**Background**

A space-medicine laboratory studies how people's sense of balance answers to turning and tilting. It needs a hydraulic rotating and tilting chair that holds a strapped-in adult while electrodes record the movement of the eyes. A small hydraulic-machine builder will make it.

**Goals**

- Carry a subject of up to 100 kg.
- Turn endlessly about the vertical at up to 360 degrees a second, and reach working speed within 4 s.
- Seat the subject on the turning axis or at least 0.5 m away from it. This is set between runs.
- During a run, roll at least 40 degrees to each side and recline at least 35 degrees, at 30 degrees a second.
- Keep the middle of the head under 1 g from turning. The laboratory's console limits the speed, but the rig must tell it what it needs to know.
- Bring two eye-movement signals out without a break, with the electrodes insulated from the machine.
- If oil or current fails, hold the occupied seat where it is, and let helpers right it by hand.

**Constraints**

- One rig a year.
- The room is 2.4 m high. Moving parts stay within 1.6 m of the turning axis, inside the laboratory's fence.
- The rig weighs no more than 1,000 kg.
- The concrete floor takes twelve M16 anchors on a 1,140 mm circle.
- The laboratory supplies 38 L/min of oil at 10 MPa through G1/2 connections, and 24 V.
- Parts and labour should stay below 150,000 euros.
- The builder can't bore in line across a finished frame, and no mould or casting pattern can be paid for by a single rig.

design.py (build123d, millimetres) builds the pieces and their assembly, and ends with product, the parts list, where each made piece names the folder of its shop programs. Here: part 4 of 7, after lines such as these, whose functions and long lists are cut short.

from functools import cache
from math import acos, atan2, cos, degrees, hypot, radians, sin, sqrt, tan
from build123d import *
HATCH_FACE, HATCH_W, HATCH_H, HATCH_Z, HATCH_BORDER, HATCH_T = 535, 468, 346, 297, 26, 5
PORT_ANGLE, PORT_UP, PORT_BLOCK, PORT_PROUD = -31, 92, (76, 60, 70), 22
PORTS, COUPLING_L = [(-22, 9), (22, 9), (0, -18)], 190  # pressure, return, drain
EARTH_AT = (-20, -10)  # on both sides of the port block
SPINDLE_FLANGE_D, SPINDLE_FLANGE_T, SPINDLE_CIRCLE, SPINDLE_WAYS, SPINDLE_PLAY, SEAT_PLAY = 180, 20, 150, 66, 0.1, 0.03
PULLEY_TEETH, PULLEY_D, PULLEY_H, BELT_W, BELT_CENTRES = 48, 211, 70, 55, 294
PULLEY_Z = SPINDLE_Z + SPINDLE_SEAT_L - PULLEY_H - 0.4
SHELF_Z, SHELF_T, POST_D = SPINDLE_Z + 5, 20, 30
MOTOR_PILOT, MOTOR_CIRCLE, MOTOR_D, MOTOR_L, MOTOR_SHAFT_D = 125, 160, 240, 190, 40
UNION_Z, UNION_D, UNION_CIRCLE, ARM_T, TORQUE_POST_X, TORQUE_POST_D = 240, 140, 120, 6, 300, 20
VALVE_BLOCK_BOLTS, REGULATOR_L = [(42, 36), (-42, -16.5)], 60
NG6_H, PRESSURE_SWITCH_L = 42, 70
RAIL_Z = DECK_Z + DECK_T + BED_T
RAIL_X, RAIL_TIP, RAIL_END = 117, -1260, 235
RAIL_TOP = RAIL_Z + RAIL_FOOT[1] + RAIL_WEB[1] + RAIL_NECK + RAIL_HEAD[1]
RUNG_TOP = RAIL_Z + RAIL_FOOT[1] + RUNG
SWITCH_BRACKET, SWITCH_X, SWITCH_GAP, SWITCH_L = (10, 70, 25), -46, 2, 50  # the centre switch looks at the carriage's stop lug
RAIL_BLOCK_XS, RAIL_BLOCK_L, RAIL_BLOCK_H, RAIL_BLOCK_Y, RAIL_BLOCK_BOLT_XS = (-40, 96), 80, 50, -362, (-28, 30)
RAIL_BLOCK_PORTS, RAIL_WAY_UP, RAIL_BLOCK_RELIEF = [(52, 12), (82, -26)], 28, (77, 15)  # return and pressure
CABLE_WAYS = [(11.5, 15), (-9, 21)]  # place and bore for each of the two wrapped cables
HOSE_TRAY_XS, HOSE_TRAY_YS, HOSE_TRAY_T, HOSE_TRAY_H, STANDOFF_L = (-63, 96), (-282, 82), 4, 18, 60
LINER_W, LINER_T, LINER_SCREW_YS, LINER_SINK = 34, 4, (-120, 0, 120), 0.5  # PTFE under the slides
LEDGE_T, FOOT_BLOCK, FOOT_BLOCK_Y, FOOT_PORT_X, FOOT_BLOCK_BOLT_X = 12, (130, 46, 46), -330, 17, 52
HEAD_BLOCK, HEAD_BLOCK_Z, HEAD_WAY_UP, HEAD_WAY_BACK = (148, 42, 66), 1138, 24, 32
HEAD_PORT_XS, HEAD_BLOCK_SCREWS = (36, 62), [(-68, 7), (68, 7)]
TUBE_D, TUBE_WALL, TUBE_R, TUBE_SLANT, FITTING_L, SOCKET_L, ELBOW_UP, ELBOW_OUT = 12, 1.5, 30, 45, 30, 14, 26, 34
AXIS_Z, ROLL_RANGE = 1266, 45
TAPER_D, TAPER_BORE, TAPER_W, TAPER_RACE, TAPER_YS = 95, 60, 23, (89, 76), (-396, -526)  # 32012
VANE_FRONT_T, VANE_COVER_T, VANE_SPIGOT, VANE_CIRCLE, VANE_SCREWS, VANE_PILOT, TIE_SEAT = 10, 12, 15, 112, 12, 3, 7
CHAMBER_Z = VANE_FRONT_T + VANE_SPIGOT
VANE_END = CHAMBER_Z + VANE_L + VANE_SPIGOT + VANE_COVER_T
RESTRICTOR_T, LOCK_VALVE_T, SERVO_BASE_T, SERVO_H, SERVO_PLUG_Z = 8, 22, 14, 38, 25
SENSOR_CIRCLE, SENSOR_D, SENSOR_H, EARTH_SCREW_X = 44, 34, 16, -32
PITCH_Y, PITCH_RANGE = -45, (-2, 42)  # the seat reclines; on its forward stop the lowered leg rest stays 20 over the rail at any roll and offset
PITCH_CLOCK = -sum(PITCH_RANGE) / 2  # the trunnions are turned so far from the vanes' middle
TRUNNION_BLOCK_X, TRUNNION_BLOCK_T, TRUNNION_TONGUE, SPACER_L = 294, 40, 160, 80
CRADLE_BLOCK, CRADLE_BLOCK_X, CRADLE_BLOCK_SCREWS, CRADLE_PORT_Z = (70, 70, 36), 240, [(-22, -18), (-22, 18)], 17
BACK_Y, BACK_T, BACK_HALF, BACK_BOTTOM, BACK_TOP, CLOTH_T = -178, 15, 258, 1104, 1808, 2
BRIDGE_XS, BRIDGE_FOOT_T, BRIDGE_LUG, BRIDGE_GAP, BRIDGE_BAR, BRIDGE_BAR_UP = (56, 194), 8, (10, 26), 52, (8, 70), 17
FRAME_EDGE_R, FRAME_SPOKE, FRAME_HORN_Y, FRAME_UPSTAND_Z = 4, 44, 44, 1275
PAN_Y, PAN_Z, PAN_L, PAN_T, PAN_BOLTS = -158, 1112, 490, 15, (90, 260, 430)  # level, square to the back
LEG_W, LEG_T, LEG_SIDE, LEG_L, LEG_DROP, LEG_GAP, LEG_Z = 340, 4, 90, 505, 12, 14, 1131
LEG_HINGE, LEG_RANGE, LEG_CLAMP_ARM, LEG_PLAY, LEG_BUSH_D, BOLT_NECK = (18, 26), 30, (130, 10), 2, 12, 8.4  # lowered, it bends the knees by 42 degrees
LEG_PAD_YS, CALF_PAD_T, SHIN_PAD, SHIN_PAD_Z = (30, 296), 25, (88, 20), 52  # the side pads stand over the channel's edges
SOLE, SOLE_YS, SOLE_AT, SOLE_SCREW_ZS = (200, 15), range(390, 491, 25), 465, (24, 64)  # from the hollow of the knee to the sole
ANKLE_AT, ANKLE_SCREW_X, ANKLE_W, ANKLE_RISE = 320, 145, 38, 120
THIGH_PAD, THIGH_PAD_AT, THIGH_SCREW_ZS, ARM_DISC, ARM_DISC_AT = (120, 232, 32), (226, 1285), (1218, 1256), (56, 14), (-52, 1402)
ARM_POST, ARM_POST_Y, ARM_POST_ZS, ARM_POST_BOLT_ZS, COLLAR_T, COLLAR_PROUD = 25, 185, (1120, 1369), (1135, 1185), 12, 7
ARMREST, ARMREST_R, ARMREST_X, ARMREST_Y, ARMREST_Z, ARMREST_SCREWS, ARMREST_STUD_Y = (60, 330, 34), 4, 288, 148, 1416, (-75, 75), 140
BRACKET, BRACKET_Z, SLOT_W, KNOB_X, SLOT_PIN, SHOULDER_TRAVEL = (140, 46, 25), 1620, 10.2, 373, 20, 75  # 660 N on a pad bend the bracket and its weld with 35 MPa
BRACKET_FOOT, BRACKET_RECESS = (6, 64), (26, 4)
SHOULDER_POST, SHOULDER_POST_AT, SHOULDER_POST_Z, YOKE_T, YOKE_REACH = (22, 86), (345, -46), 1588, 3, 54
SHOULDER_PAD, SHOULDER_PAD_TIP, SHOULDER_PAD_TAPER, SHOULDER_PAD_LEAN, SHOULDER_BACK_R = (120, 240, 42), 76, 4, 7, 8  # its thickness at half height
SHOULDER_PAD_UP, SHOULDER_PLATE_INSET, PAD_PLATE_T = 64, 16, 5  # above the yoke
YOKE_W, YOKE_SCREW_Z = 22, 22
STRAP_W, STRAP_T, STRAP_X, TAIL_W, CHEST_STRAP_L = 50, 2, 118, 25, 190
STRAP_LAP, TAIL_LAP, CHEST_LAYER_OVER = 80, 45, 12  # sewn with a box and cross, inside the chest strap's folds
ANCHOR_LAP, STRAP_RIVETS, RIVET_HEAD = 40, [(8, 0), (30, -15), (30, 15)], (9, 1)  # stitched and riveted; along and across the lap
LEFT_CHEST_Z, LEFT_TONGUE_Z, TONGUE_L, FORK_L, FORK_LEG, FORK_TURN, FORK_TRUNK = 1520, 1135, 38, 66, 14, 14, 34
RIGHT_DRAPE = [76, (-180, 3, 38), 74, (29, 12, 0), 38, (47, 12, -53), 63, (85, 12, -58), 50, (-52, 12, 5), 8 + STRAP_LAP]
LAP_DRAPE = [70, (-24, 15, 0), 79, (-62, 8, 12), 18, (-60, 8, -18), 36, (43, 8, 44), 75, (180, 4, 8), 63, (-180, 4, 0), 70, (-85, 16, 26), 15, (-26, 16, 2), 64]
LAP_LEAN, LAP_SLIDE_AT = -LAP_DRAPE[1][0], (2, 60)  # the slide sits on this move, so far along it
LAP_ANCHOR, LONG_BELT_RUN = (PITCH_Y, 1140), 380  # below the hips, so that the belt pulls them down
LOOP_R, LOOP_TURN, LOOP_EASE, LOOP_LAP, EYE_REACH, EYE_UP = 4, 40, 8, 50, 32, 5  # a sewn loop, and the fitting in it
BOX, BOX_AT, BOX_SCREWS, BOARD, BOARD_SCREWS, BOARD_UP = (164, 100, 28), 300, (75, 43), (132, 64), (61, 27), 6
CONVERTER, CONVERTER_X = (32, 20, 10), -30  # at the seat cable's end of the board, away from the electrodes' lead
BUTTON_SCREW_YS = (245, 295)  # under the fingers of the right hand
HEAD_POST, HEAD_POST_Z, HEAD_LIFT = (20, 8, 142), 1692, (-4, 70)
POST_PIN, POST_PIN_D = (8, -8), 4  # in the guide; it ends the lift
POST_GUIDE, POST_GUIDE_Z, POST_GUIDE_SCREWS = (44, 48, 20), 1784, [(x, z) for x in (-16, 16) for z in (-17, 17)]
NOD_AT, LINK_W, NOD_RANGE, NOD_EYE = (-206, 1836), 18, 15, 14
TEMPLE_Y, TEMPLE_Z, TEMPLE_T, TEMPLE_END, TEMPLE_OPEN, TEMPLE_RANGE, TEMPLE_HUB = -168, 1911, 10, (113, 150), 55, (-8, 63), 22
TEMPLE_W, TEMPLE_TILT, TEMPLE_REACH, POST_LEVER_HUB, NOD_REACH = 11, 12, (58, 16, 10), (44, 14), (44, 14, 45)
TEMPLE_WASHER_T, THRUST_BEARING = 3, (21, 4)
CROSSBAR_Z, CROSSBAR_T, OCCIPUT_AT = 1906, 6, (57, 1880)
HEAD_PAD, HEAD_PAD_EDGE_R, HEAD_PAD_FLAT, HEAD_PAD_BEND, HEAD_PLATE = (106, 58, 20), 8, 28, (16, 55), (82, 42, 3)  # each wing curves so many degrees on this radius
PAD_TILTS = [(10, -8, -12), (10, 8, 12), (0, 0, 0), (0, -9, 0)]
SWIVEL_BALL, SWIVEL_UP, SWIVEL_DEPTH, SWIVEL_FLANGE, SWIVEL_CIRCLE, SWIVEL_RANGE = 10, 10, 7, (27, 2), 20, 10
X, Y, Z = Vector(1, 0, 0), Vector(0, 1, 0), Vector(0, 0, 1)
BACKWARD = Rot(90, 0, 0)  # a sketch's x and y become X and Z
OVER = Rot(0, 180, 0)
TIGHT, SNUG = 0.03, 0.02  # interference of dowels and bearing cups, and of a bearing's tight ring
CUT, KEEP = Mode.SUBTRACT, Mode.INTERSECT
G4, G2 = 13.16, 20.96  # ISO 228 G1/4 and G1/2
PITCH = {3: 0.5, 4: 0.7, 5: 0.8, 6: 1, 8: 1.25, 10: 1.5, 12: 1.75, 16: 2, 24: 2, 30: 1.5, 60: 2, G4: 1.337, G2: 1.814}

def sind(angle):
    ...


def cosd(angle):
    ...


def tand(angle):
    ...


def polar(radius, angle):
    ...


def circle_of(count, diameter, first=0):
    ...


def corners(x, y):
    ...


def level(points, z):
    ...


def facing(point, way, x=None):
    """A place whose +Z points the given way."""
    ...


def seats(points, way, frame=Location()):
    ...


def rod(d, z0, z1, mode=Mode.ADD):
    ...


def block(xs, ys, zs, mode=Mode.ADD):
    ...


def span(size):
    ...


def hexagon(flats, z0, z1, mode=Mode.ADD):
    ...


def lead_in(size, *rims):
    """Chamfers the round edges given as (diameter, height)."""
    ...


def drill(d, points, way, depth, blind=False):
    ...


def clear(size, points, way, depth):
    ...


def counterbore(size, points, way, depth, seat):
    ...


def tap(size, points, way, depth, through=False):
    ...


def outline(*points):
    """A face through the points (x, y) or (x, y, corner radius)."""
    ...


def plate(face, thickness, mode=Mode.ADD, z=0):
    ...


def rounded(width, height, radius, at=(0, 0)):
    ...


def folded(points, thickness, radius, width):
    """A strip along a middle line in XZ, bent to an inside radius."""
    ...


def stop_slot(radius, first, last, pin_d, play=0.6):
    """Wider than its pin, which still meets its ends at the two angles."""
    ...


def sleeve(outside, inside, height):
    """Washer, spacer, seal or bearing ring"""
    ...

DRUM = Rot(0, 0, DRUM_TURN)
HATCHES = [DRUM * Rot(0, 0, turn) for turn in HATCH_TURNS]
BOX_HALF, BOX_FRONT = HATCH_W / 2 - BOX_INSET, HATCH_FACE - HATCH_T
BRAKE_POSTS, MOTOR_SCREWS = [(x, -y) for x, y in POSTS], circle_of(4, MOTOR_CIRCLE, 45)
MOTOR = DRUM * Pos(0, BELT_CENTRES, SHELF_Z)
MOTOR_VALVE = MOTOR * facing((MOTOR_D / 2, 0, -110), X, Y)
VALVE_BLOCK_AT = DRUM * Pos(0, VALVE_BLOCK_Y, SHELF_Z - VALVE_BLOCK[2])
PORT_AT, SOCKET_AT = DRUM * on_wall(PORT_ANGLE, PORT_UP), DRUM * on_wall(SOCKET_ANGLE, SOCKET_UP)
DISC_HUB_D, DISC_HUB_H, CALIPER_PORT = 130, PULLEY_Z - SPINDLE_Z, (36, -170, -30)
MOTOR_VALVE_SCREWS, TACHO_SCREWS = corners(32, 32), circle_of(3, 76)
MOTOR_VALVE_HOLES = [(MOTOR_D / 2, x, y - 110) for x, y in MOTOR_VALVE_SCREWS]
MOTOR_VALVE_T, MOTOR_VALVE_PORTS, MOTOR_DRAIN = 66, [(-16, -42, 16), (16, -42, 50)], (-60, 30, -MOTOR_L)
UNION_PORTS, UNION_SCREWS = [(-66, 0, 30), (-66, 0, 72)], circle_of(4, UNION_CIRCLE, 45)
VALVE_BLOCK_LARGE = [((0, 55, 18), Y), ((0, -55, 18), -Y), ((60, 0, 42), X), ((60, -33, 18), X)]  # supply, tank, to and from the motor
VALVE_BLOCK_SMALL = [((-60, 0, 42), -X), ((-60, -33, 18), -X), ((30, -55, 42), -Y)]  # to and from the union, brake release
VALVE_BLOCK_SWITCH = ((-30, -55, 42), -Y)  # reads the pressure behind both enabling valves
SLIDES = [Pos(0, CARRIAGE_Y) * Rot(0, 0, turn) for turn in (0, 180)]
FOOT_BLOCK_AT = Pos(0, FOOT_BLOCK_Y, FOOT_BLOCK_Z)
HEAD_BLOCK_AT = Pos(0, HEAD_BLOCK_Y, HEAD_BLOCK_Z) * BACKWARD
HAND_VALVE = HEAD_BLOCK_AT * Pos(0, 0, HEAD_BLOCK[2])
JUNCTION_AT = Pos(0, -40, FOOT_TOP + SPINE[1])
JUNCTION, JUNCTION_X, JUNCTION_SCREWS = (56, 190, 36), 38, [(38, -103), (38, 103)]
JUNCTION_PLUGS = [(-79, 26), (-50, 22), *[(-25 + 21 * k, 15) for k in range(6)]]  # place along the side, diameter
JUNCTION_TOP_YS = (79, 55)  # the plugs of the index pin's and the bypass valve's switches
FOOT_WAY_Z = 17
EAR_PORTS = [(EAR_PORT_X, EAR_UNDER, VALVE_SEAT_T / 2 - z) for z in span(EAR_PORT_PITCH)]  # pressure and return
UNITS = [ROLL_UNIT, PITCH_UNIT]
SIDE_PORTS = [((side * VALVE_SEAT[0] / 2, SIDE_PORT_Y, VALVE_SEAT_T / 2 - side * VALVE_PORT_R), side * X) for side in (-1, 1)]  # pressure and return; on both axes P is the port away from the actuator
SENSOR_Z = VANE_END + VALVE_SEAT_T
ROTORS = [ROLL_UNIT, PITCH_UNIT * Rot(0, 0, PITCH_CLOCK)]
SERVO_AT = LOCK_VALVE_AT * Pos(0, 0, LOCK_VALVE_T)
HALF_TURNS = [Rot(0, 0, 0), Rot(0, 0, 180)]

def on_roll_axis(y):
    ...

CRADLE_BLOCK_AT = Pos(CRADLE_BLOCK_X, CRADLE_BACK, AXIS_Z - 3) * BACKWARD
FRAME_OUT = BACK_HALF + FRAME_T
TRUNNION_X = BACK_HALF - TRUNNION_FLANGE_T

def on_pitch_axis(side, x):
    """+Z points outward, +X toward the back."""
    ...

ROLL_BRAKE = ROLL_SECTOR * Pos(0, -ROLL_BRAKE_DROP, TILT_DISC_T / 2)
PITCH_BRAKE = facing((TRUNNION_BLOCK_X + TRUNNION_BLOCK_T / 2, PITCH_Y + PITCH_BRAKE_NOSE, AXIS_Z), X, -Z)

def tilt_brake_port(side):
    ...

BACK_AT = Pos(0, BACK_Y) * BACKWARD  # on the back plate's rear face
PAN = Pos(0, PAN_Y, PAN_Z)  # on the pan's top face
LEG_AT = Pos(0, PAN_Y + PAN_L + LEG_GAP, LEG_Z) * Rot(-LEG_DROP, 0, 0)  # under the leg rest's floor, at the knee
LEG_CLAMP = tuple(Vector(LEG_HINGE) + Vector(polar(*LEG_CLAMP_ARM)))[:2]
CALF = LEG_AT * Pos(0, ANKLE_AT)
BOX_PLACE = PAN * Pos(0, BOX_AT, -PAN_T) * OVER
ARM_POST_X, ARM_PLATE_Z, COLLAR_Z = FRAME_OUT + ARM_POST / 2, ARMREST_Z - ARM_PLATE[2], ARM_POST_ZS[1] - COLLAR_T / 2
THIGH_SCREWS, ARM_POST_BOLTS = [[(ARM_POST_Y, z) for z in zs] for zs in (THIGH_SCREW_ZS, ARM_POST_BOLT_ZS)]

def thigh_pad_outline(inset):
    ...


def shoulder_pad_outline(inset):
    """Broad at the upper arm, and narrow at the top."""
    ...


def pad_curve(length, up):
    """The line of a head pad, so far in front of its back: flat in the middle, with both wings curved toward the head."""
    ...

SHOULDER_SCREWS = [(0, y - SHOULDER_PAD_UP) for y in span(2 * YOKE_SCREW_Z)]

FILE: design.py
@cache
def tapping_screw():
    """ISO 7049 3.9 x 16"""
    with BuildPart() as screw:
        rod(7.5, 0, 2.8)
        fillet(screw.edges().sort_by(Axis.Z)[-1], 2)
        rod(3.9, -16, 0)
    return screw.part


@cache
def make_thigh_plate():
    screws = [(z - THIGH_PAD_AT[1], y - THIGH_PAD_AT[0]) for y, z in THIGH_SCREWS]
    with BuildPart() as part:
        plate(thigh_pad_outline(12), PAD_PLATE_T)
        plate(rounded(60, FRAME_SPOKE, 10, (screws[0][0] + 18, screws[0][1])), PAD_PLATE_T)
        tap(6, level(screws, 0), Z, PAD_PLATE_T, through=True)
    return part.part


@cache
def stop_button():
    with BuildPart() as box:
        plate(rounded(30, 66, 4), 3)
        plate(rounded(30, 36, 4), 30)
        rod(14, 30, 36)
        rod(28, 36, 44)
        fillet(box.edges().sort_by(Axis.Z)[-1], 6)
        clear(5, [(0, y - sum(BUTTON_SCREW_YS) / 2, 0) for y in BUTTON_SCREW_YS], Z, 3)
    return box.part


@cache
def make_electrode_box():
    w, length, h = BOX
    with BuildPart() as box:
        plate(rounded(w, length, 7), h)
        plate(rounded(w - 24, length - 6, 5.5), h - 3, CUT)
        plate(rounded(w - 6, length - 24, 5.5), h - 3, CUT)
        clear(4, level(corners(*BOX_SCREWS), 0), Z, h)
        drill(11, [(w / 2, 0, 16)], -X, 3)
        drill(11, [(-w / 2, 0, 16)], X, 3)
    return box.part


@cache
def grommet():
    with BuildPart() as part:
        rod(11, -3, 0)
        rod(15, 0, 1.5)
        rod(15, -4.5, -3)
        rod(8, -5, 2, CUT)
    return part.part


@cache
def make_amplifier_board():
    with BuildPart() as board:
        plate(rounded(*BOARD, 2), 1.6)
        drill(3.2, level(corners(*BOARD_SCREWS), 0), Z, 1.6)
    return board.part


@cache
def amplifier_converter():
    """Makes the amplifier's 12 V from the 24 V."""
    w, length, h = CONVERTER
    with BuildPart() as case:
        block(span(w), span(length), (0, h))
    return case.part


# ---- Shoulder pads and harness

SHOULDER_ARMS = [Pos(side * KNOB_X, BACK_Y + BRACKET[2], BRACKET_Z) * Rot(0, 90 - 90 * side, 0) for side in (-1, 1)]
SHOULDER_EYE = (SHOULDER_POST_AT[0] - KNOB_X, SHOULDER_POST_AT[1] - BACK_Y - BRACKET[2])
YOKE_X, YOKE_Z = SHOULDER_POST_AT[0] - YOKE_REACH, SHOULDER_POST_Z + SHOULDER_POST[1] / 2
YOKES = [facing((side * YOKE_X, SHOULDER_POST_AT[1], YOKE_Z), side * X, Z) for side in (-1, 1)]
YOKE_WEB = Rot(0, SHOULDER_PAD_LEAN, 0)  # the pad leans in at its top
SHOULDER_PADS = [at * YOKE_WEB * facing((SHOULDER_PAD_UP, 0, 0), -Z, Y) for at in YOKES]
STRAP_LEVEL = BACK_AT * Pos(0, 0, CLOTH_T)
FOLD_R = 1.5 * STRAP_T  # of the webbing's middle, where it is folded back
FOLD_PITCH, LAP_PITCH, BAR_LOOP_R = 2 * FOLD_R, STRAP_T + 0.1, (BRIDGE_BAR[0] + STRAP_T) / 2
LEFT_BAR = facing((-STRAP_X, BACK_Y + BACK_T / 2, BACK_TOP + BRIDGE_BAR_UP), -Y, -Z)
LEFT_LIFT = BACK_T / 2 + CLOTH_T + RIVET_HEAD[1] + STRAP_T / 2  # from the bar back to the hanging strap
RIGHT_START = facing((STRAP_X, BACK_Y + BACK_T / 2, BACK_TOP + BRIDGE_BAR_UP), Z, Y) * Pos(0, 0, -BAR_LOOP_R)


@cache
def make_slotted_bracket():
    length, h, t = BRACKET
    with BuildPart() as bracket:
        half = [(BACK_HALF, BRACKET_FOOT[1] / 2), (BACK_HALF + BRACKET_FOOT[0], BRACKET_FOOT[1] / 2, 2), (BACK_HALF + BRACKET_FOOT[0], h / 2, 5), (BACK_HALF + length, h / 2, 3)]
        plate(outline(*[(p[0], -p[1], *p[2:]) for p in half], *half[::-1]), t, z=-t)
        for width, depth in (BRACKET_RECESS, (SLOT_W, t)):
            with BuildSketch():
                with Locations((KNOB_X - (SLOT_PIN + SHOULDER_TRAVEL) / 2, 0)):
                    SlotCenterToCenter(SLOT_PIN + SHOULDER_TRAVEL, width)
            extrude(amount=-depth, mode=CUT)
    return bracket.part


@cache
def make_shoulder_arm():
    x, y = SHOULDER_EYE
    with BuildPart() as arm:
        plate(outline((-34, 0), (13, 0), (13, 24, 6), (x + 11, 52, 20), (x + 11, y), (x - 11, y), (x - 11, 44, 10), (-34, 24, 6)), 20, z=-10)
        with Locations(SHOULDER_EYE):
            rod(38, -10, 10)
        drill(SHOULDER_POST[0] + 0.1, [(x, y, 10)], -Z, 20)
        tap(10, [(0, 0, 0)], Y, 16)
        drill(10 - TIGHT, [(-SLOT_PIN, 0, 0)], Y, 13, blind=True)
        tap(6, [(x, y + 19, 0)], -Y, 12, through=True)
    return arm.part


@cache
def make_shoulder_post():
    d, length = SHOULDER_POST
    with BuildPart() as post:
        rod(d, 0, length)
        lead_in(1, (d, 0), (d, length))
        tap(6, [(0, 0, 0)], Z, 12)
        tap(6, [(0, 0, length)], -Z, 12)
    return post.part


@cache
def make_pad_yoke():
    """Its web lies on z = 0; both legs lean by the pad's angle."""
    half, upright = (SHOULDER_POST[1] + YOKE_T) / 2, YOKE_WEB.inverse()
    knees = [(x, YOKE_T / 2 / cosd(SHOULDER_PAD_LEAN) - x * tand(SHOULDER_PAD_LEAN)) for x in (-half, half)]
    middle = [(upright * Pos(x, 0, z)).position for x, z in ((-half, YOKE_REACH + YOKE_W / 2), *knees, (half, YOKE_REACH + YOKE_W / 2))]
    with BuildPart() as yoke:
        folded([(p.X, p.Z) for p in middle], YOKE_T, 4, YOKE_W)
        with Locations(upright):
            clear(6, [(-half - YOKE_T, 0, YOKE_REACH)], X, 2 * (half + YOKE_T))
        clear(5, [(-YOKE_SCREW_Z, 0, 0), (YOKE_SCREW_Z, 0, 0)], Z, YOKE_T)
    return yoke.part


@cache
def make_shoulder_plate():
    with BuildPart() as part:
        plate(shoulder_pad_outline(SHOULDER_PLATE_INSET), PAD_PLATE_T)
        tap(5, level(SHOULDER_SCREWS, 0), Z, PAD_PLATE_T, through=True)
    return part.part


def webbing(width, start, ahead, behind=(), heading=0):
    """Its middle line runs both ways from start, in XZ. A move is a length, or a turn (degrees, radius) toward the strap's upper side."""
    with BuildSketch(Plane.XZ) as side:
        with BuildLine():
            for sign, moves in ((1, ahead), (-1, behind)):
                here, way = Vector(start), sign * Vector(polar(1, heading))
                for move in moves:
                    run = JernArc(here, way, move[1], sign * move[0]) if isinstance(move, tuple) else Line(here, here + way * move)
                    here, way = run @ 1, run % 1
        trace(line_width=STRAP_T)
    extrude(side.sketch, amount=width / 2, both=True)


def sewn_loop(radius=LOOP_R, lap=LOOP_LAP):
    """Round a fitting's bar and back on to the strap, to which the lap is sewn with a box and cross."""
    leg = (radius * (1 + cosd(LOOP_TURN)) - LAP_PITCH - LOOP_EASE * (1 - cosd(LOOP_TURN))) / sind(LOOP_TURN)
    return [(180 + LOOP_TURN, radius), leg, (-LOOP_TURN, LOOP_EASE), lap]


def loop_reach(radius):
    """From the bar to where the lap begins."""
    return (radius + LOOP_EASE) * sind(LOOP_TURN) + sewn_loop(radius)[1] * cosd(LOOP_TURN)


def past_fold(angle, radius, slant):
    """Where webbing that runs along +X stands once it has gone round a fold."""
    up = radius if angle > 0 else -radius
    return Rot(0, 0, slant) * Pos(0, -up * radians(angle) * tand(slant), up) * Rot(0, -angle, 0) * Pos(0, 0, -up) * Rot(0, 0, -slant)


def past_moves(moves):
    here = Location()
    for move in moves:
        here *= past_fold(*move) if isinstance(move, tuple) else Pos(move, 0)
    return here


def draped(moves):
    """Straight webbing from the origin along +X, whose fold lines may slant across it."""

    def across(place, slant):
        return Face(Wire.make_polygon([(place * Pos(-y * tand(slant), y, z)).position for y, z in corners(STRAP_W / 2, STRAP_T / 2)]))

    slants = [0, *[move[2] if isinstance(move, tuple) else 0 for move in moves], 0]
    for k, move in enumerate(moves):
        here = past_moves(moves[:k])
        if not isinstance(move, tuple):
            rim = [(x - y * tand(slant), y) for x, slant, ys in ((0, slants[k], span(-STRAP_W)), (move, slants[k + 2], span(STRAP_W))) for y in ys]
            extrude(here * Pos(0, 0, -STRAP_T / 2) * outline(*rim), amount=STRAP_T)
        elif move[2]:
            loft([across(here * past_fold(move[0] * step / 12, *move[1:]), move[2]) for step in range(13)])
        else:
            revolve(across(here, 0), Axis((0, 0, move[1] * move[0] / abs(move[0])), (0, -move[0], 0)).located(here), abs(move[0]))


def loop_end(*loop):
    """The sewn loop at the end of a strap that comes along +X to the origin."""
    with BuildPart() as part:
        webbing(STRAP_W, (0, 0), sewn_loop(*loop))
    return part.part


def ramp(rise, angle, radius):
    """The moves that take a strap so much higher, and the length that they use."""
    slope = (rise - 2 * radius * (1 - cosd(angle))) / sind(angle)
    return [(angle, radius), slope, (-angle, radius)], 2 * radius * sind(angle) + slope * cosd(angle)


@cache
def webbing_eye(width):
    """The round bar of a fitting, which fills the sewn loop, along Y through the origin; the fitting lies toward -X."""
    with BuildPart() as eye:
        plate(rounded(19, width + 12, 2, (-7, 0)), 3, z=-1.5)
        block((-10, -2), span(width + 2), span(3), CUT)
        Cylinder(LOOP_R - STRAP_T / 2, width + 4, rotation=(90, 0, 0))
    return eye.part


LEFT_KNEE_R, LEFT_LAP_FROM = 6, 16  # round the backrest's edge, and from the bar down to the lap


@cache
def make_left_strap():
    (rise, run), knee, reach = ramp(2 * STRAP_T - RIVET_HEAD[1], 20, 12), BAR_LOOP_R + LEFT_KNEE_R, LEFT_LIFT + LAP_PITCH - LOOP_EASE
    loop = [(-90, LEFT_KNEE_R), LEFT_LIFT - LEFT_KNEE_R, (180, BAR_LOOP_R), reach, (90, LOOP_EASE), BAR_LOOP_R - LOOP_EASE + LEFT_LAP_FROM + ANCHOR_LAP]
    with BuildPart() as strap:
        webbing(STRAP_W, (knee, LEFT_LIFT), [LEFT_BAR.position.Z - LEFT_CHEST_Z - knee - run, *rise, STRAP_LAP], loop)
        drill(4, [(LEFT_LAP_FROM + x, y, LEFT_LIFT - STRAP_T / 2) for x, y in STRAP_RIVETS], Z, LAP_PITCH + STRAP_T)
    return strap.part


@cache
def make_right_strap():
    """Looped round its bridge's bar like the left one."""
    with BuildPart() as strap:
        add(HALF_TURNS[1] * loop_end(BAR_LOOP_R, ANCHOR_LAP))
        draped(RIGHT_DRAPE)
        drill(4, [(loop_reach(BAR_LOOP_R) + x, y, -STRAP_T / 2) for x, y in STRAP_RIVETS], Z, LAP_PITCH + STRAP_T)
    return strap.part


@cache
def rivet_post():
    """The hollow half of a screw rivet; its head lies under z = 0."""
    with BuildPart() as post:
        rod(RIVET_HEAD[0], -RIVET_HEAD[1], 0)
        rod(4, 0, 2 * STRAP_T)
        rod(3, 0, 2 * STRAP_T, CUT)
    return post.part


@cache
def rivet_screw():
    with BuildPart() as screw:
        rod(RIVET_HEAD[0], 0, 1.6)
        fillet(screw.edges().sort_by(Axis.Z)[-1], 1.2)
        rod(3, -3.5, 0)
        hexagon(2, 0.4, 1.6, CUT)
    return screw.part


@cache
def make_chest_strap():
    """Stowed in three layers under its two slides, through which it is let out by 0.35 m."""
    with BuildPart() as strap:
        webbing(STRAP_W, (0, STRAP_T / 2), [CHEST_STRAP_L - 12, (180, FOLD_R), CHEST_STRAP_L - 20, (-180, FOLD_R), CHEST_STRAP_L - 8 + CHEST_LAYER_OVER])
    return strap.part


LEFT_TAIL_L, TAIL_IN = LEFT_CHEST_Z - CHEST_STRAP_L - LEFT_TONGUE_Z, TAIL_LAP - CHEST_LAYER_OVER
FORK_ROOT = Pos(FORK_L + CHEST_LAYER_OVER, (STRAP_W - TAIL_W) / 2) * Rot(0, 0, FORK_TURN)


@cache
def make_left_tail():
    """Let out, the left harness is 1.0 m from anchor to tongue; 0.85 m reach over the shoulder to the lap buckle."""
    with BuildPart() as strap:
        webbing(TAIL_W, (-TAIL_IN, STRAP_T / 2), [TAIL_IN + LEFT_TAIL_L, *sewn_loop()])
    return strap.part


@cache
def make_right_tail():
    """Forked: both legs are sewn under the chest strap. Let out, the right harness is 1.0 m from anchor to tongue."""
    left, right = [tuple((FORK_ROOT * Pos(0, y)).position)[:2] for y in span(TAIL_W)]
    crotch, half, gap = tuple((FORK_ROOT * Pos(-12, 0)).position)[:2], STRAP_W / 2, STRAP_W / 2 - FORK_LEG
    with BuildPart() as trunk:
        webbing(TAIL_W, (0, STRAP_T / 2), [FORK_TRUNK, *sewn_loop(lap=ANCHOR_LAP)])
    with BuildPart() as strap:
        plate(outline((-TAIL_IN, -half), (CHEST_LAYER_OVER, -half), left, right, (CHEST_LAYER_OVER, half), (-TAIL_IN, half),
                      (-TAIL_IN, gap), (CHEST_LAYER_OVER, gap), (*crotch, 1.5), (CHEST_LAYER_OVER, -gap), (-TAIL_IN, -gap)), STRAP_T)
        add(FORK_ROOT * trunk.part)
    return strap.part


@cache
def buckle(layers):
    stack = (layers - 1) * FOLD_PITCH + STRAP_T
    with BuildPart() as frame:
        plate(rounded(24, STRAP_W + 12, 6), stack + 4, z=-2)
        plate(rounded(14, STRAP_W, 2), stack + 4, CUT, -2)
        block(span(24), span(STRAP_W), (0, stack), CUT)
    return frame.part


@cache
def tongue(width):
    """The webbing goes through its slot and round its bar, at the origin; the blade, toward -X, goes into the lap buckle."""
    with BuildPart() as part:
        add(webbing_eye(width))
        plate(outline((-TONGUE_L, -11, 8), (-14, -11), (-14, 11), (-TONGUE_L, 11, 8)), 3, z=-1.5)
        drill(9, [(10 - TONGUE_L, 0, -1.5)], Z, 3)
    return part.part


@cache
def belt_anchor():
    """On its face at z = 0, round its bolt; the bar lies toward +X."""
    with BuildPart() as part:
        add(Pos(EYE_REACH, 0, EYE_UP) * webbing_eye(STRAP_W))
        plate(outline((-13, -13, 10), (EYE_REACH - 14, -STRAP_W / 2), (EYE_REACH - 14, STRAP_W / 2), (-13, 13, 10)), 3, z=EYE_UP - 1.5)
        rod(22, 0, EYE_UP)
        rod(10.5, 0, 2 * EYE_UP, CUT)
    return part.part


@cache
def make_lap_belt():
    """With the long half and the buckle it goes 1.1 m round the subject."""
    with BuildPart() as strap:
        add(HALF_TURNS[1] * loop_end())
        draped(LAP_DRAPE)
        add(past_moves(LAP_DRAPE) * loop_end())
    return strap.part


@cache
def make_long_lap_belt():
    with BuildPart() as strap:
        webbing(STRAP_W, (0, -LOOP_R), [LONG_BELT_RUN, *sewn_loop()], sewn_loop())
    return strap.part


@cache
def lap_buckle():
    """Takes the tongues of the lap belt and of both shoulder straps; a turn of its face frees them all."""
    with BuildPart() as body:
        add(webbing_eye(STRAP_W))
        with Locations((-48, 0)):
            rod(72, -5, 9)
            rod(56, 9, 16)
            with PolarLocations(30, 3, 145, 105):
                block(span(24), span(23), (0, 3.5), CUT)
    return body.part


ANKLE_SIDE, ANKLE_BEND, ANKLE_BAR_X = LEG_W / 2 + STRAP_T / 2, 7, -30


@cache
def make_ankle_strap():
    """A band round the leg rest and both shins; the screws only keep it in its place."""
    side = [ANKLE_SIDE - ANKLE_BEND, (90, ANKLE_BEND), ANKLE_RISE + STRAP_T / 2 - ANKLE_BEND - 30, (90, 30)]
    with BuildPart() as strap:
        webbing(ANKLE_W, (0, -STRAP_T / 2), [*side, ANKLE_SIDE - 30 - ANKLE_BAR_X - 20], [*side, ANKLE_SIDE - 30 + ANKLE_BAR_X, *sewn_loop()])
        clear(6, [(x, 0, 0) for x in span(2 * ANKLE_SCREW_X)], -Z, STRAP_T)
    return strap.part


@cache
def ankle_buckle():
    """The strap's free end is pulled through its cam."""
    with BuildPart() as body:
        add(webbing_eye(ANKLE_W))
        plate(rounded(40, ANKLE_W + 12, 4, (-34, 0)), 11, z=-1.5)
        block((-56, -12), span(ANKLE_W), (LOOP_R - STRAP_T / 2, LOOP_R + STRAP_T / 2), CUT)
    return body.part


# ---- Head clamp

POST_FRONT = BACK_Y + HEAD_POST[1] + 0.1
POST_LEVER = facing((0, BACK_Y - POST_GUIDE[2] - 3, POST_GUIDE_Z), -Y, -Z)
POST_LEVER_SHANK = POST_GUIDE[2] + 3.1
KNUCKLE_FRONT, KNUCKLE_HALF, KNUCKLE_ZS, KNUCKLE_SCREWS = BACK_Y + 0.1, 22, (1812, 1850), [(-5, 1822), (5, 1822)]
KNUCKLE_GROOVE = HEAD_POST[0] + 0.06  # takes the head post, and with it every sideways push on the head
NOD_PIN = (NOD_AT[0], NOD_AT[1] - NOD_EYE)
NOD_LEVER = facing((KNUCKLE_HALF, *NOD_AT), X, (0, 0.2, -1))
LINK_FRONT = TEMPLE_Y + 18
TEMPLE_LAYER = TEMPLE_T + TEMPLE_WASHER_T
TEMPLE_AT = Pos(0, TEMPLE_Y, TEMPLE_Z) * Rot(TEMPLE_TILT, 0, 0)  # the arms rise toward the temples
TEMPLE_WASHERS = [TEMPLE_AT * Pos(0, 0, TEMPLE_T + k * TEMPLE_LAYER) for k in (0, 1)]
TEMPLE_LEVER = TEMPLE_AT * facing((0, 0, 2 * TEMPLE_LAYER + THRUST_BEARING[1]), Z, (-1, 0.1, 0))
TEMPLE_ARMS = [TEMPLE_AT * Pos(0, 0, TEMPLE_LAYER + TEMPLE_T / 2) * OVER, TEMPLE_AT * Pos(0, 0, TEMPLE_T / 2) * Rot(0, 0, -TEMPLE_OPEN)]
TEMPLE_SEAT = facing((TEMPLE_END[0] - TEMPLE_W / 2, TEMPLE_END[1] - 10, 0), -X, Z)
PAD_SEATS = [facing((side * OCCIPUT_AT[0], LINK_FRONT + CROSSBAR_T, OCCIPUT_AT[1]), Y, X) for side in (-1, 1)]
PAD_SEATS += [arm * TEMPLE_SEAT for arm in TEMPLE_ARMS]
PAD_BACKS = [at * Pos(0, 0, SWIVEL_UP) * Rot(*tilt) * Pos(0, 0, SWIVEL_DEPTH) for at, tilt in zip(PAD_SEATS, PAD_TILTS)]
PAD_BODIES, SWIVEL_SCREWS = ("left rear pad", "right rear pad", "left temple pad", "right temple pad"), circle_of(3, SWIVEL_CIRCLE, 90)


@cache
def make_post_guide():
    w, h, t = POST_GUIDE
    with BuildPart() as guide:
        plate(rounded(w, h, 3), t)
        counterbore(5, level(POST_GUIDE_SCREWS, t), -Z, t, 6)
        tap(8, [(0, 0, t)], -Z, t, through=True)
        drill(POST_PIN_D - TIGHT, level([POST_PIN], t), -Z, t)
    return guide.part


@cache
def grip():
    with BuildPart() as part:
        revolve(BACKWARD * outline((0, 0), (8, 0, 3), (12.5, 36, 150), (9, 80, 5), (0, 80)), Axis.Z)
        for z, floor in ((14, 17.5), (30, 21.5), (48, 21.5)):
            add(Pos(0, 0, z) * sleeve(30, floor, 2), mode=CUT)
        rod(7, 0, 30, CUT)
    return part.part


@cache
def make_head_post():
    w, t, length = HEAD_POST
    pin_y = POST_GUIDE_Z + POST_PIN[1] - HEAD_POST_Z
    low, high = pin_y - POST_PIN_D / 2 - HEAD_LIFT[1], pin_y + POST_PIN_D - HEAD_LIFT[0]
    with BuildPart() as post:
        block(span(w), (0, length), (0, t))
        plate(rounded(12, high - low, 2.1, (POST_PIN[0] + 3.7, (low + high) / 2)), t, CUT)
        clear(5, [(x, z - HEAD_POST_Z, 0) for x, z in KNUCKLE_SCREWS], Z, t)
    return post.part


@cache
def make_post_knuckle():
    back, gap = NOD_AT[0] - 12, LINK_W / 2 + 0.05
    with BuildPart() as fork:
        plate(rounded(2 * KNUCKLE_HALF, POST_FRONT - back, 3, (0, (POST_FRONT + back) / 2)), KNUCKLE_ZS[1] - KNUCKLE_ZS[0], z=KNUCKLE_ZS[0])
        block(span(KNUCKLE_GROOVE), (KNUCKLE_FRONT, POST_FRONT), KNUCKLE_ZS, CUT)
        plate(rounded(2 * gap, 60, 5.5, (0, KNUCKLE_FRONT - 39)), 50, CUT, KNUCKLE_ZS[0])
        block(span(2 * gap), (back, KNUCKLE_FRONT), (NOD_AT[1] - 6, KNUCKLE_ZS[1]), CUT)
        clear(8, [(KNUCKLE_HALF, *NOD_AT)], -X, KNUCKLE_HALF)
        tap(8, [(-KNUCKLE_HALF, *NOD_AT)], X, KNUCKLE_HALF, through=True)
        drill(5 - TIGHT, [(-KNUCKLE_HALF, *NOD_PIN)], X, KNUCKLE_HALF)
        drill(5.3, [(KNUCKLE_HALF, *NOD_PIN)], -X, KNUCKLE_HALF)  # clear of the pin, so that the lever can draw this cheek in
        tap(5, [(x, KNUCKLE_FRONT, z) for x, z in KNUCKLE_SCREWS], -Y, 12, through=True)
    return fork.part


@cache
def make_head_link():
    y, z = NOD_AT
    with BuildPart() as link:
        with Locations(NOD_AT):
            rod(2 * NOD_EYE, *span(LINK_W))
        back, under = TEMPLE_Y - TEMPLE_HUB - 7, CROSSBAR_Z - 20
        top = [(edge, TEMPLE_Z + (edge - TEMPLE_Y) * tand(TEMPLE_TILT)) for edge in (LINK_FRONT, back)]
        plate(outline((y + 6, z - 3), (TEMPLE_Y + 1, under, 5), (LINK_FRONT, under), *top, (back, under + 6), (TEMPLE_Y - 17, under - 8, 5), (y - 8, z + 3)), LINK_W, z=-LINK_W / 2)
        plate(Pos(y, z) * stop_slot(NOD_EYE, 270 - NOD_RANGE, 270 + NOD_RANGE, 5), LINK_W, CUT, -LINK_W / 2)
        drill(8.2, [(y, z, LINK_W / 2)], -Z, LINK_W)
        with Locations(Pos(TEMPLE_Y, TEMPLE_Z) * Rot(0, 0, TEMPLE_TILT)):
            tap(8, [(0, 0, 0)], -Y, 14)
            drill(5 - TIGHT, [(-TEMPLE_HUB, 0, 0)], -Y, 11, blind=True)
        tap(4, [(LINK_FRONT, CROSSBAR_Z, x) for x in (-5, 5)], -X, 8)
    return link.part


@cache
def make_crossbar():
    x, z = OCCIPUT_AT
    with BuildPart() as bar:
        plate(rounded(200, 14, 2, (0, CROSSBAR_Z)), CROSSBAR_T)
        for side in (-1, 1):
            plate(outline((side * x - 9, CROSSBAR_Z), (side * x - 9, z - 10, 8), (side * x + 9, z - 10, 8), (side * x + 9, CROSSBAR_Z)), CROSSBAR_T)
        clear(4, [(-5, CROSSBAR_Z, 0), (5, CROSSBAR_Z, 0)], Z, CROSSBAR_T)
        clear(4, [(-x, z, 0), (x, z, 0)], Z, CROSSBAR_T)
    return bar.part


@cache
def make_temple_arm():
    (x, y), half = TEMPLE_END, TEMPLE_W / 2
    with BuildPart() as arm:
        plate(outline((0, -7), (x + half, 23, 70), (x + half, y, 3), (x - half, y, 3), (x - half, 34, 56), (0, 7)), TEMPLE_T, z=-TEMPLE_T / 2)
        rod(2 * TEMPLE_HUB, *span(TEMPLE_T))
        plate(stop_slot(TEMPLE_HUB, 270 + TEMPLE_RANGE[0], 270 + TEMPLE_RANGE[1], 5), TEMPLE_T, CUT, -TEMPLE_T / 2)
        drill(8.2, [(0, 0, TEMPLE_T / 2)], -Z, TEMPLE_T)
        clear(4, [(x + half, y - 10, 0)], -X, TEMPLE_W)
    return arm.part


@cache
def make_temple_washer():
    """Keyed on the stop pin, so that each arm is gripped between two fixed faces and can't turn the lever."""
    with BuildPart() as washer:
        rod(2 * TEMPLE_HUB, 0, TEMPLE_WASHER_T)
        plate(rounded(14, 16, 6, (0, -TEMPLE_HUB + 1)), TEMPLE_WASHER_T)
        drill(8.4, [(0, 0, 0)], Z, TEMPLE_WASHER_T)
        drill(5.2, [(0, -TEMPLE_HUB, 0)], Z, TEMPLE_WASHER_T)
    return washer.part


@cache
def swivel_ball():
    """Stands on z = 0, and is tapped from there."""
    with BuildPart() as ball:
        hexagon(10, 0, 2.5)
        rod(6.5, 0, SWIVEL_UP)
        with Locations((0, 0, SWIVEL_UP)):
            Sphere(SWIVEL_BALL / 2)
        rod(4, 0, 11, CUT)
    return ball.part


@cache
def swivel_socket():
    """Its flange lies under z = 0; a disc spring inside it grips the ball."""
    with BuildPart() as socket:
        rod(SWIVEL_FLANGE[0], -SWIVEL_FLANGE[1], 0)
        rod(SWIVEL_BALL + 3, -SWIVEL_DEPTH - 2, 0)
        with Locations((0, 0, -SWIVEL_DEPTH)):
            Sphere(SWIVEL_BALL / 2 + 0.03, mode=CUT)
        clear(3, level(SWIVEL_SCREWS, 0), -Z, SWIVEL_FLANGE[1])
    return socket.part


@cache
def make_head_pad_plate():
    """Its hollow face lies on z = 0."""
    length, w, t = HEAD_PLATE
    middle = pad_curve(length, -t / 2)
    with BuildPart() as part:
        with BuildSketch(Plane.XZ):
            trace(middle.edges(), line_width=t)
        extrude(amount=w / 2, both=True)
        fillet([e for e in part.edges() if abs(e.length - t) < 0.01], 10)
        tap(3, level(SWIVEL_SCREWS, 0), -Z, t, through=True)
    return part.part


# ---- Places that the assembly, the hoses and the order share

HATCH_MOUTHS = [at * Pos(0, -BOX_FRONT, HATCH_Z) * BACKWARD for at in HATCHES]
PENDANT = Pos(-692, -249)
TACHO = MOTOR * Pos(0, 0, -MOTOR_L) * Rot(180, 0, 0)
PORT_FACES = [PORT_AT * Pos(0, 0, PORT_PROUD), PORT_AT * Pos(0, 0, PORT_PROUD - PORT_BLOCK[2])]
COUPLINGS = seats(level(PORTS[:2], 0), Z, PORT_FACES[0])
REGULATOR = VALVE_BLOCK_AT * facing(*VALVE_BLOCK_LARGE[2])
ENABLING_VALVE, PRESSURE_SWITCH = VALVE_BLOCK_AT * Pos(0, 0, -NG6_H), VALVE_BLOCK_AT * facing(*VALVE_BLOCK_SWITCH)
LARGE_ENDS = seats(level(PORTS[:2], 0), -Z, PORT_FACES[1]) + [VALVE_BLOCK_AT * facing(*p) for p in VALVE_BLOCK_LARGE] + seats(MOTOR_VALVE_PORTS, -Y, MOTOR_VALVE)
LARGE_ENDS[4] = REGULATOR * Pos(0, 0, REGULATOR_L)
MOTOR_PULLEY = MOTOR * Pos(0, 0, PULLEY_Z + PULLEY_H - SHELF_Z) * OVER
BASE_ENDS = [at * facing((*PORTS[2], 0), way) for at, way in zip(PORT_FACES, (Z, -Z))] + [VALVE_BLOCK_AT * facing(*p) for p in VALVE_BLOCK_SMALL]

BASE_ENDS += seats(UNION_PORTS, -X, DRUM * Pos(0, 0, UNION_Z)) + seats([CALIPER_PORT], -Z, DRUM * Pos(0, 0, SHELF_Z)) + seats([MOTOR_DRAIN], -Z, MOTOR)
RAIL_FACE = Pos(0, RAIL_TIP, RAIL_Z) * BACKWARD
RAIL_ENDS = [facing((x, RAIL_BLOCK_Y + RAIL_BLOCK_L / 2, RAIL_Z + RAIL_WAY_UP), Y) for x, _ in RAIL_BLOCK_PORTS]
RAIL_ELBOWS = [facing((x, RAIL_BLOCK_Y + y, RAIL_Z + RAIL_BLOCK_H), Z, Y) for x, y in RAIL_BLOCK_PORTS]
HOSE_TRAY_TOP = RAIL_Z + STANDOFF_L + HOSE_TRAY_T
SPINDLE_ELBOWS = [facing((x, 0, RAIL_Z), Z, -Y) for x in span(SPINDLE_WAYS)]
FOOT_ENDS = seats([(x, -FOOT_BLOCK[1] / 2, FOOT_WAY_Z) for x in span(2 * FOOT_PORT_X)], -Y, FOOT_BLOCK_AT)
TUBE_FITTINGS = seats([(x, 0, FOOT_BLOCK[2]) for x in span(2 * FOOT_PORT_X)], Z, FOOT_BLOCK_AT)
TUBE_FITTINGS += seats([(x, 0, HEAD_WAY_BACK) for x in span(2 * HEAD_PORT_XS[0])], -Y, HEAD_BLOCK_AT)
HEAD_END = HAND_VALVE * Pos(-HEAD_PORT_XS[1], HEAD_WAY_UP)
HEAD_PLUGS = [HEAD_BLOCK_AT * facing((side * HEAD_BLOCK[0] / 2, HEAD_WAY_UP, HEAD_WAY_BACK), side * X) for side in (-1, 1)]
HEAD_ELBOW = HAND_VALVE * facing((HEAD_PORT_XS[1], HEAD_WAY_UP, 0), Z, -Y)
ROLL_SEAT, PITCH_SEAT = [at * Pos(0, 0, VANE_END) for at in UNITS]
FEED_FITTINGS = [HAND_VALVE * facing((x, HEAD_WAY_UP, 0), Z, Y) for x in span(2 * HEAD_PORT_XS[0])] + [ROLL_SEAT * facing(p, -Y, Z) for p in EAR_PORTS]
CHAMBERS, VANES = [[at * turn * Pos(0, 0, CHAMBER_Z) for at in places for turn in HALF_TURNS] for places in (UNITS, ROTORS)]
PLATE_FRAMES = [(at * frame, flange) for at in UNITS for frame, flange in ((Location(), VANE_FRONT_T), (Pos(0, 0, VANE_END) * OVER, VANE_COVER_T))]
VALVE_TEE, VALVE_ELBOW = [PITCH_SEAT * facing(point, out, -Y) for point, out in SIDE_PORTS]
CRADLE_ENDS = seats([(CRADLE_BLOCK[0] / 2, y, CRADLE_BLOCK[2] / 2) for y in span(2 * CRADLE_PORT_Z)], X, CRADLE_BLOCK_AT)
CRADLE_ELBOWS = [CRADLE_BLOCK_AT * facing((5, side * CRADLE_BLOCK[1] / 2, CRADLE_BLOCK[2] / 2), side * Y, X) for side in (-1, 1)]
TRUNNIONS = [facing((side * TRUNNION_X, PITCH_Y, AXIS_Z), side * X, -Z) * Rot(0, 0, side * PITCH_CLOCK) for side in (-1, 1)]
TRUNNION_BLOCKS = [on_pitch_axis(side, TRUNNION_BLOCK_X) for side in (-1, 1)]
ROLL_BRAKE_END, PITCH_BRAKE_ELBOW = ROLL_BRAKE * facing(tilt_brake_port(1), X), PITCH_BRAKE * facing(tilt_brake_port(-1), -X, Z)
FOOT_ELBOW = FOOT_BLOCK_AT * facing((-FOOT_PORT_X, FOOT_BLOCK[1] / 2, FOOT_WAY_Z), Y, X)
BACK_CUSHION_AT, SEAT_CUSHION_AT = facing((0, BACK_Y + BACK_T, BACK_TOP), Y, -X), PAN * Pos(0, PAN_L - 220)
ARMRESTS = [Pos(side * ARMREST_X, ARMREST_Y, ARMREST_Z) * Rot(0, 0, 90 - 90 * side) for side in (-1, 1)]
ROLL_BEARINGS = [on_roll_axis(TAPER_YS[0]), on_roll_axis(TAPER_YS[1] - TAPER_W) * OVER]  # back to back
LINER_SCREWS = [at * Pos(RAIL_X, y, RAIL_TOP + LINER_SINK) * OVER for at in SLIDES for y in LINER_SCREW_YS]
BUTTON = Pos(ARM_POST_X, sum(BUTTON_SCREW_YS) / 2, ARM_PLATE_Z) * OVER
THIGH_PLATES = [facing((x, *THIGH_PAD_AT), -X, Z) for x in (PAD_PLATE_T - BACK_HALF, BACK_HALF)]
THIGH_PADS = [facing((side * (BACK_HALF - PAD_PLATE_T), *THIGH_PAD_AT), -side * X, Z) for side in (-1, 1)]
ARM_DISCS = [facing((side * FRAME_OUT, *ARM_DISC_AT), side * X) for side in (-1, 1)]
ARM_POSTS = [Pos(side * ARM_POST_X, ARM_POST_Y) for side in (-1, 1)]
ARMREST_STUDS = [facing((side * (ARMREST_X + ARMREST[0] / 2), ARMREST_Y + ARMREST_STUD_Y, ARMREST_Z + 10), side * X) for side in (-1, 1)]
LEG_PIVOTS = [LEG_AT * facing((side * (LEG_W / 2 + LEG_PLAY), *LEG_HINGE), -side * X) for side in (-1, 1)]
LEG_CLAMPS = [LEG_AT * facing((side * LEG_W / 2, *LEG_CLAMP), side * X, Y) for side in (-1, 1)]
LEG_BUSH_L = LEG_PLAY + LEG_T + 0.5
CALF_PAD = LEG_AT * Pos(0, sum(LEG_PAD_YS) / 2, LEG_T)
SHIN_PADS = [LEG_AT * facing((side * (LEG_W / 2 - LEG_T), sum(LEG_PAD_YS) / 2, SHIN_PAD_Z), -side * X, Z) for side in (-1, 1)]
SOLE_KNOBS = [LEG_AT * facing((side * LEG_W / 2, SOLE_AT, z), side * X) for side in (-1, 1) for z in SOLE_SCREW_ZS]
BRIDGES = [Pos(0, BACK_Y + BACK_T / 2, BACK_TOP) * turn * BACKWARD for turn in HALF_TURNS[::-1]]
CHEST_STRAPS = [STRAP_LEVEL * Pos(-STRAP_X, LEFT_CHEST_Z, STRAP_T) * Rot(0, 0, -90), RIGHT_START * past_moves(RIGHT_DRAPE) * Pos(-STRAP_LAP, 0, -1.5 * STRAP_T)]
TAILS = [at * Pos(CHEST_STRAP_L, 0, 2 * FOLD_PITCH - STRAP_T) for at in CHEST_STRAPS]
IN_LOOP = Pos(0, 0, LOOP_R) * HALF_TURNS[1]
STRAP_TONGUES = [at * Pos(length, 0, STRAP_T / 2) * IN_LOOP for at, length in ((TAILS[0], LEFT_TAIL_L), (TAILS[1] * FORK_ROOT, FORK_TRUNK))]
BELT_ANCHORS = [facing((side * BACK_HALF, *LAP_ANCHOR), -side * X, Z) for side in (-1, 1)]
BELT_BARS = [at * Pos(EYE_REACH, 0, EYE_UP) for at in BELT_ANCHORS]
LONG_BELT = facing(BELT_BARS[1].position, Z, -X)
LAP_START = BELT_BARS[0] * Rot(0, -LAP_LEAN, 0) * Pos(0, 0, -LOOP_R)
LAP_ADJUSTER = LAP_START * past_moves(LAP_DRAPE[:LAP_SLIDE_AT[0]]) * Pos(LAP_SLIDE_AT[1], 0, -STRAP_T / 2)
LAP_TONGUE = LAP_START * past_moves(LAP_DRAPE) * IN_LOOP
ANKLE_BUCKLE = CALF * Pos(ANKLE_BAR_X, 0, ANKLE_RISE - LOOP_R) * Rot(0, 0, 180)
ANKLE_SCREWS = [CALF * Pos(x, 0, LEG_T) for x in span(2 * ANKLE_SCREW_X)]
RIVETS = [lap * Pos(*p, -STRAP_T / 2) for lap in (LEFT_BAR * Pos(LEFT_LAP_FROM, 0, LEFT_LIFT), RIGHT_START * Pos(loop_reach(BAR_LOOP_R), 0)) for p in STRAP_RIVETS]
EARTHS = [PORT_FACES[0] * facing((side * PORT_BLOCK[0] / 2, *EARTH_AT), side * X, Z) for side in (-1, 1)]


# ---- Words for the product's lists

STEEL, SHEET_STEEL, BRIGHT, ALLOY_STEEL, BEARING_STEEL = "mild steel S235", "steel DC01", "steel C45", "alloy steel 42CrMo4", "bearing steel 100Cr6"
STRUCTURAL_STEEL = "structural steel S355"
ALUMINIUM, SHEET_ALUMINIUM, BRONZE = "aluminium 6061-T6", "aluminium 5052-H32", "phosphor bronze"
BLACK, BROWN, CREAM, DARK, GREY, SILVER = "black paint", "#8a5a2b paint", "#ece8da paint", "#3c3b3a paint", "grey paint", "#c4c8ca paint"
ZINC, NICKEL, BLACKENED, RED, OLIVE = "zinc steel", "nickel", "blackened steel", "#d4202a fabric", "#7d7558 fabric"
YAW_MOTOR, UNION = "radial piston motor with a second shaft end, 315 cm3, 16 MPa, 450 N m at 10 MPa", "rotary union, 2 ways, 21 MPa, hollow"
TACHOMETER, PLUNGER_UNIT = "hollow-shaft tachogenerator, 60 V at 1000 rpm", "sprung index plunger M24 x 2 with switch, 24 V 10 mA, hardened pin 16"
SPINDLE_PULLEY, DRIVE_PULLEY = "toothed pulley 48-14M-55 with taper bush 3525, bore 90", "toothed pulley 48-14M-55 with taper bush 3020, bore 40"
TILT_CALIPER = "spring-applied disc brake caliper, 3.5 kN, released at 6 MPa or by its screw"
BYPASS_UNIT = "plate-mounted ball valve, 6 mm, 21 MPa, with position switch, 24 V 10 mA"
PAD_SWIVEL = "flanged friction ball joint (torque hinge), ball 10, M4, 0.4 N m"


def made(folder, material, finish, **words):
    return {"folder": folder, "material": material, "finish": finish, **words}


def bought(name, finish, material, grams, threads=()):
    return {"bought": name, "finish": finish, "material": material, "grams": grams, **({"threads": threads} if threads else {})}


def thread(d, point, way, depth, male=False):
    return {"male": male, "d": d, "pitch": PITCH[d], "from": list(point), "to": list(Vector(point) + way * depth)}


def tapped(d, points, way, depth):
    return [thread(d, point, way, depth) for point in points]


def stud(d, length):
    return [thread(d, (0, 0, 0), -Z, length, male=True)]


def hose_fitting(name, size, length, grams):
    return bought(name, ZINC, STEEL, grams, stud(size, length))


MOTOR_THREADS = tapped(12, level(MOTOR_SCREWS, 0), -Z, 22) + tapped(8, MOTOR_VALVE_HOLES, -X, 16) + tapped(5, level(TACHO_SCREWS, -MOTOR_L), Z, 10) + tapped(G4, [MOTOR_DRAIN], Z, 12)
SWITCH_THREAD = [{**thread(12, (0, 0, 0), Z, SWITCH_L, male=True), "pitch": 1}]


def each(name, last, first=1):
    return [f"{name}-{k}" for k in range(first, last + 1)]


def joined(how, piece, *others):
    return [[piece, other, how] for other in others]


def paired(how, pieces, others):
    return [[piece, other, how] for piece, other in zip(pieces, others, strict=True)]


def way_of(place, way=Z):
    return (place * Pos(way)).position - place.position


def put(copies, way, travel):
    return {"put": [copies] if isinstance(copies, str) else copies, "from": list(way), "travel": travel}


def put_each(name, places, travel, first=1):
    """Copies that each come along their own +Z."""
    return [put(f"{name}-{k}", way_of(place), travel) for k, place in enumerate(places, first)]


def group(name, first, *steps):
    return {"group": name, "steps": [{"put": [first] if isinstance(first, str) else first}, *steps]}


def via(body, *points, frame=Location()):
    return [(body, (frame * Pos(*p)).position) for p in points]


def end(body, place, length=0):
    """Where a hose or cable leaves a fitting, along its +Z."""
    return body, (place * Pos(0, 0, length)).position, way_of(place)


def outlet(body, place):
    return end(body, place * facing((0, 0, ELBOW_UP), X), ELBOW_OUT)


def cable(d, finish, first, between, last):
    points = [first[1], *(p[1] for p in between), last[1]]
    ways = [first[2], *(p[2] if len(p) > 2 else ((b - a).normalized() + (c - b).normalized()).normalized() for p, a, b, c in zip(between, points, points[1:], points[2:])), -last[2]]
    return {"d": d, "finish": finish, "through": [[body, list(p), list(way)] for (body, *_), p, way in zip([first, *between, last], points, ways)]}


# ---- Hoses and cables

RUBBER, SHEATH, GREEN, TAPE = "#38383a rubber", "black rubber", "#6fa59b plastic", "#d8ccb0 plastic"
ARCH_FOOT = (-460, RUNG_TOP + 14)  # where the carriage's hoses rise, clear of the rungs
LARGE_TIPS, BASE_TIPS = [end("base", at, 78) for at in LARGE_ENDS], [end("base", at, 52) for at in BASE_ENDS]
SOCKET_BACK = end("base", SOCKET_AT * OVER, 22)
JUNCTION_SOCKETS = [end("carriage", JUNCTION_AT * facing((JUNCTION_X + JUNCTION[0] / 2, y, JUNCTION[2] / 2), X), 28) for y, _ in JUNCTION_PLUGS]
JUNCTION_TOPS = [end("carriage", JUNCTION_AT * Pos(JUNCTION_X, y, JUNCTION[2]), 28) for y in JUNCTION_TOP_YS]
VALVE_PLUGS = [end(body, at * SERVO_AT * facing((28, 0, SERVO_PLUG_Z), X), 56) for body, at in zip(("carriage", "cradle"), UNITS)]
SENSOR_LEADS = [end(body, at * facing((side * SENSOR_D / 2, 0, SENSOR_Z + 8), side * X)) for body, at, side in zip(("carriage", "cradle"), UNITS, (-1, 1))]
EARTH_ENDS = [end("base", at * facing((20, 0, 3), X)) for at in EARTHS]
BOX_ENTRIES = [end("seat", BOX_PLACE * facing((side * (BOARD[0] / 2 - 6), 0, 16), side * X)) for side in (-1, 1)]
RAIL_WAYS = [(x, RAIL_BLOCK_Y, RAIL_Z + RAIL_BLOCK_H / 2) for x, _ in CABLE_WAYS]
ROLL_LOOP = via("carriage", (165, -120, 822), (160, -330, 775), (226, -400, 745), (307, -400, 795), (362, -400, 902))
CRADLE_LOOP = via("cradle", (385, -400, 1014), (408, -385, 1116))
SEAT_LOOP = via("cradle", (372, -400, 1014), (380, -350, 1060), (330, -150, 1020))
CORD_AT = Pos(LAP_TONGUE.position.X, LAP_TONGUE.position.Y)


def floor_duct(x, y, z):
    return end("base", facing((x, y, z), (-0.2, 1, 0)))


def in_drum(*points):
    return via("base", *points, frame=DRUM)
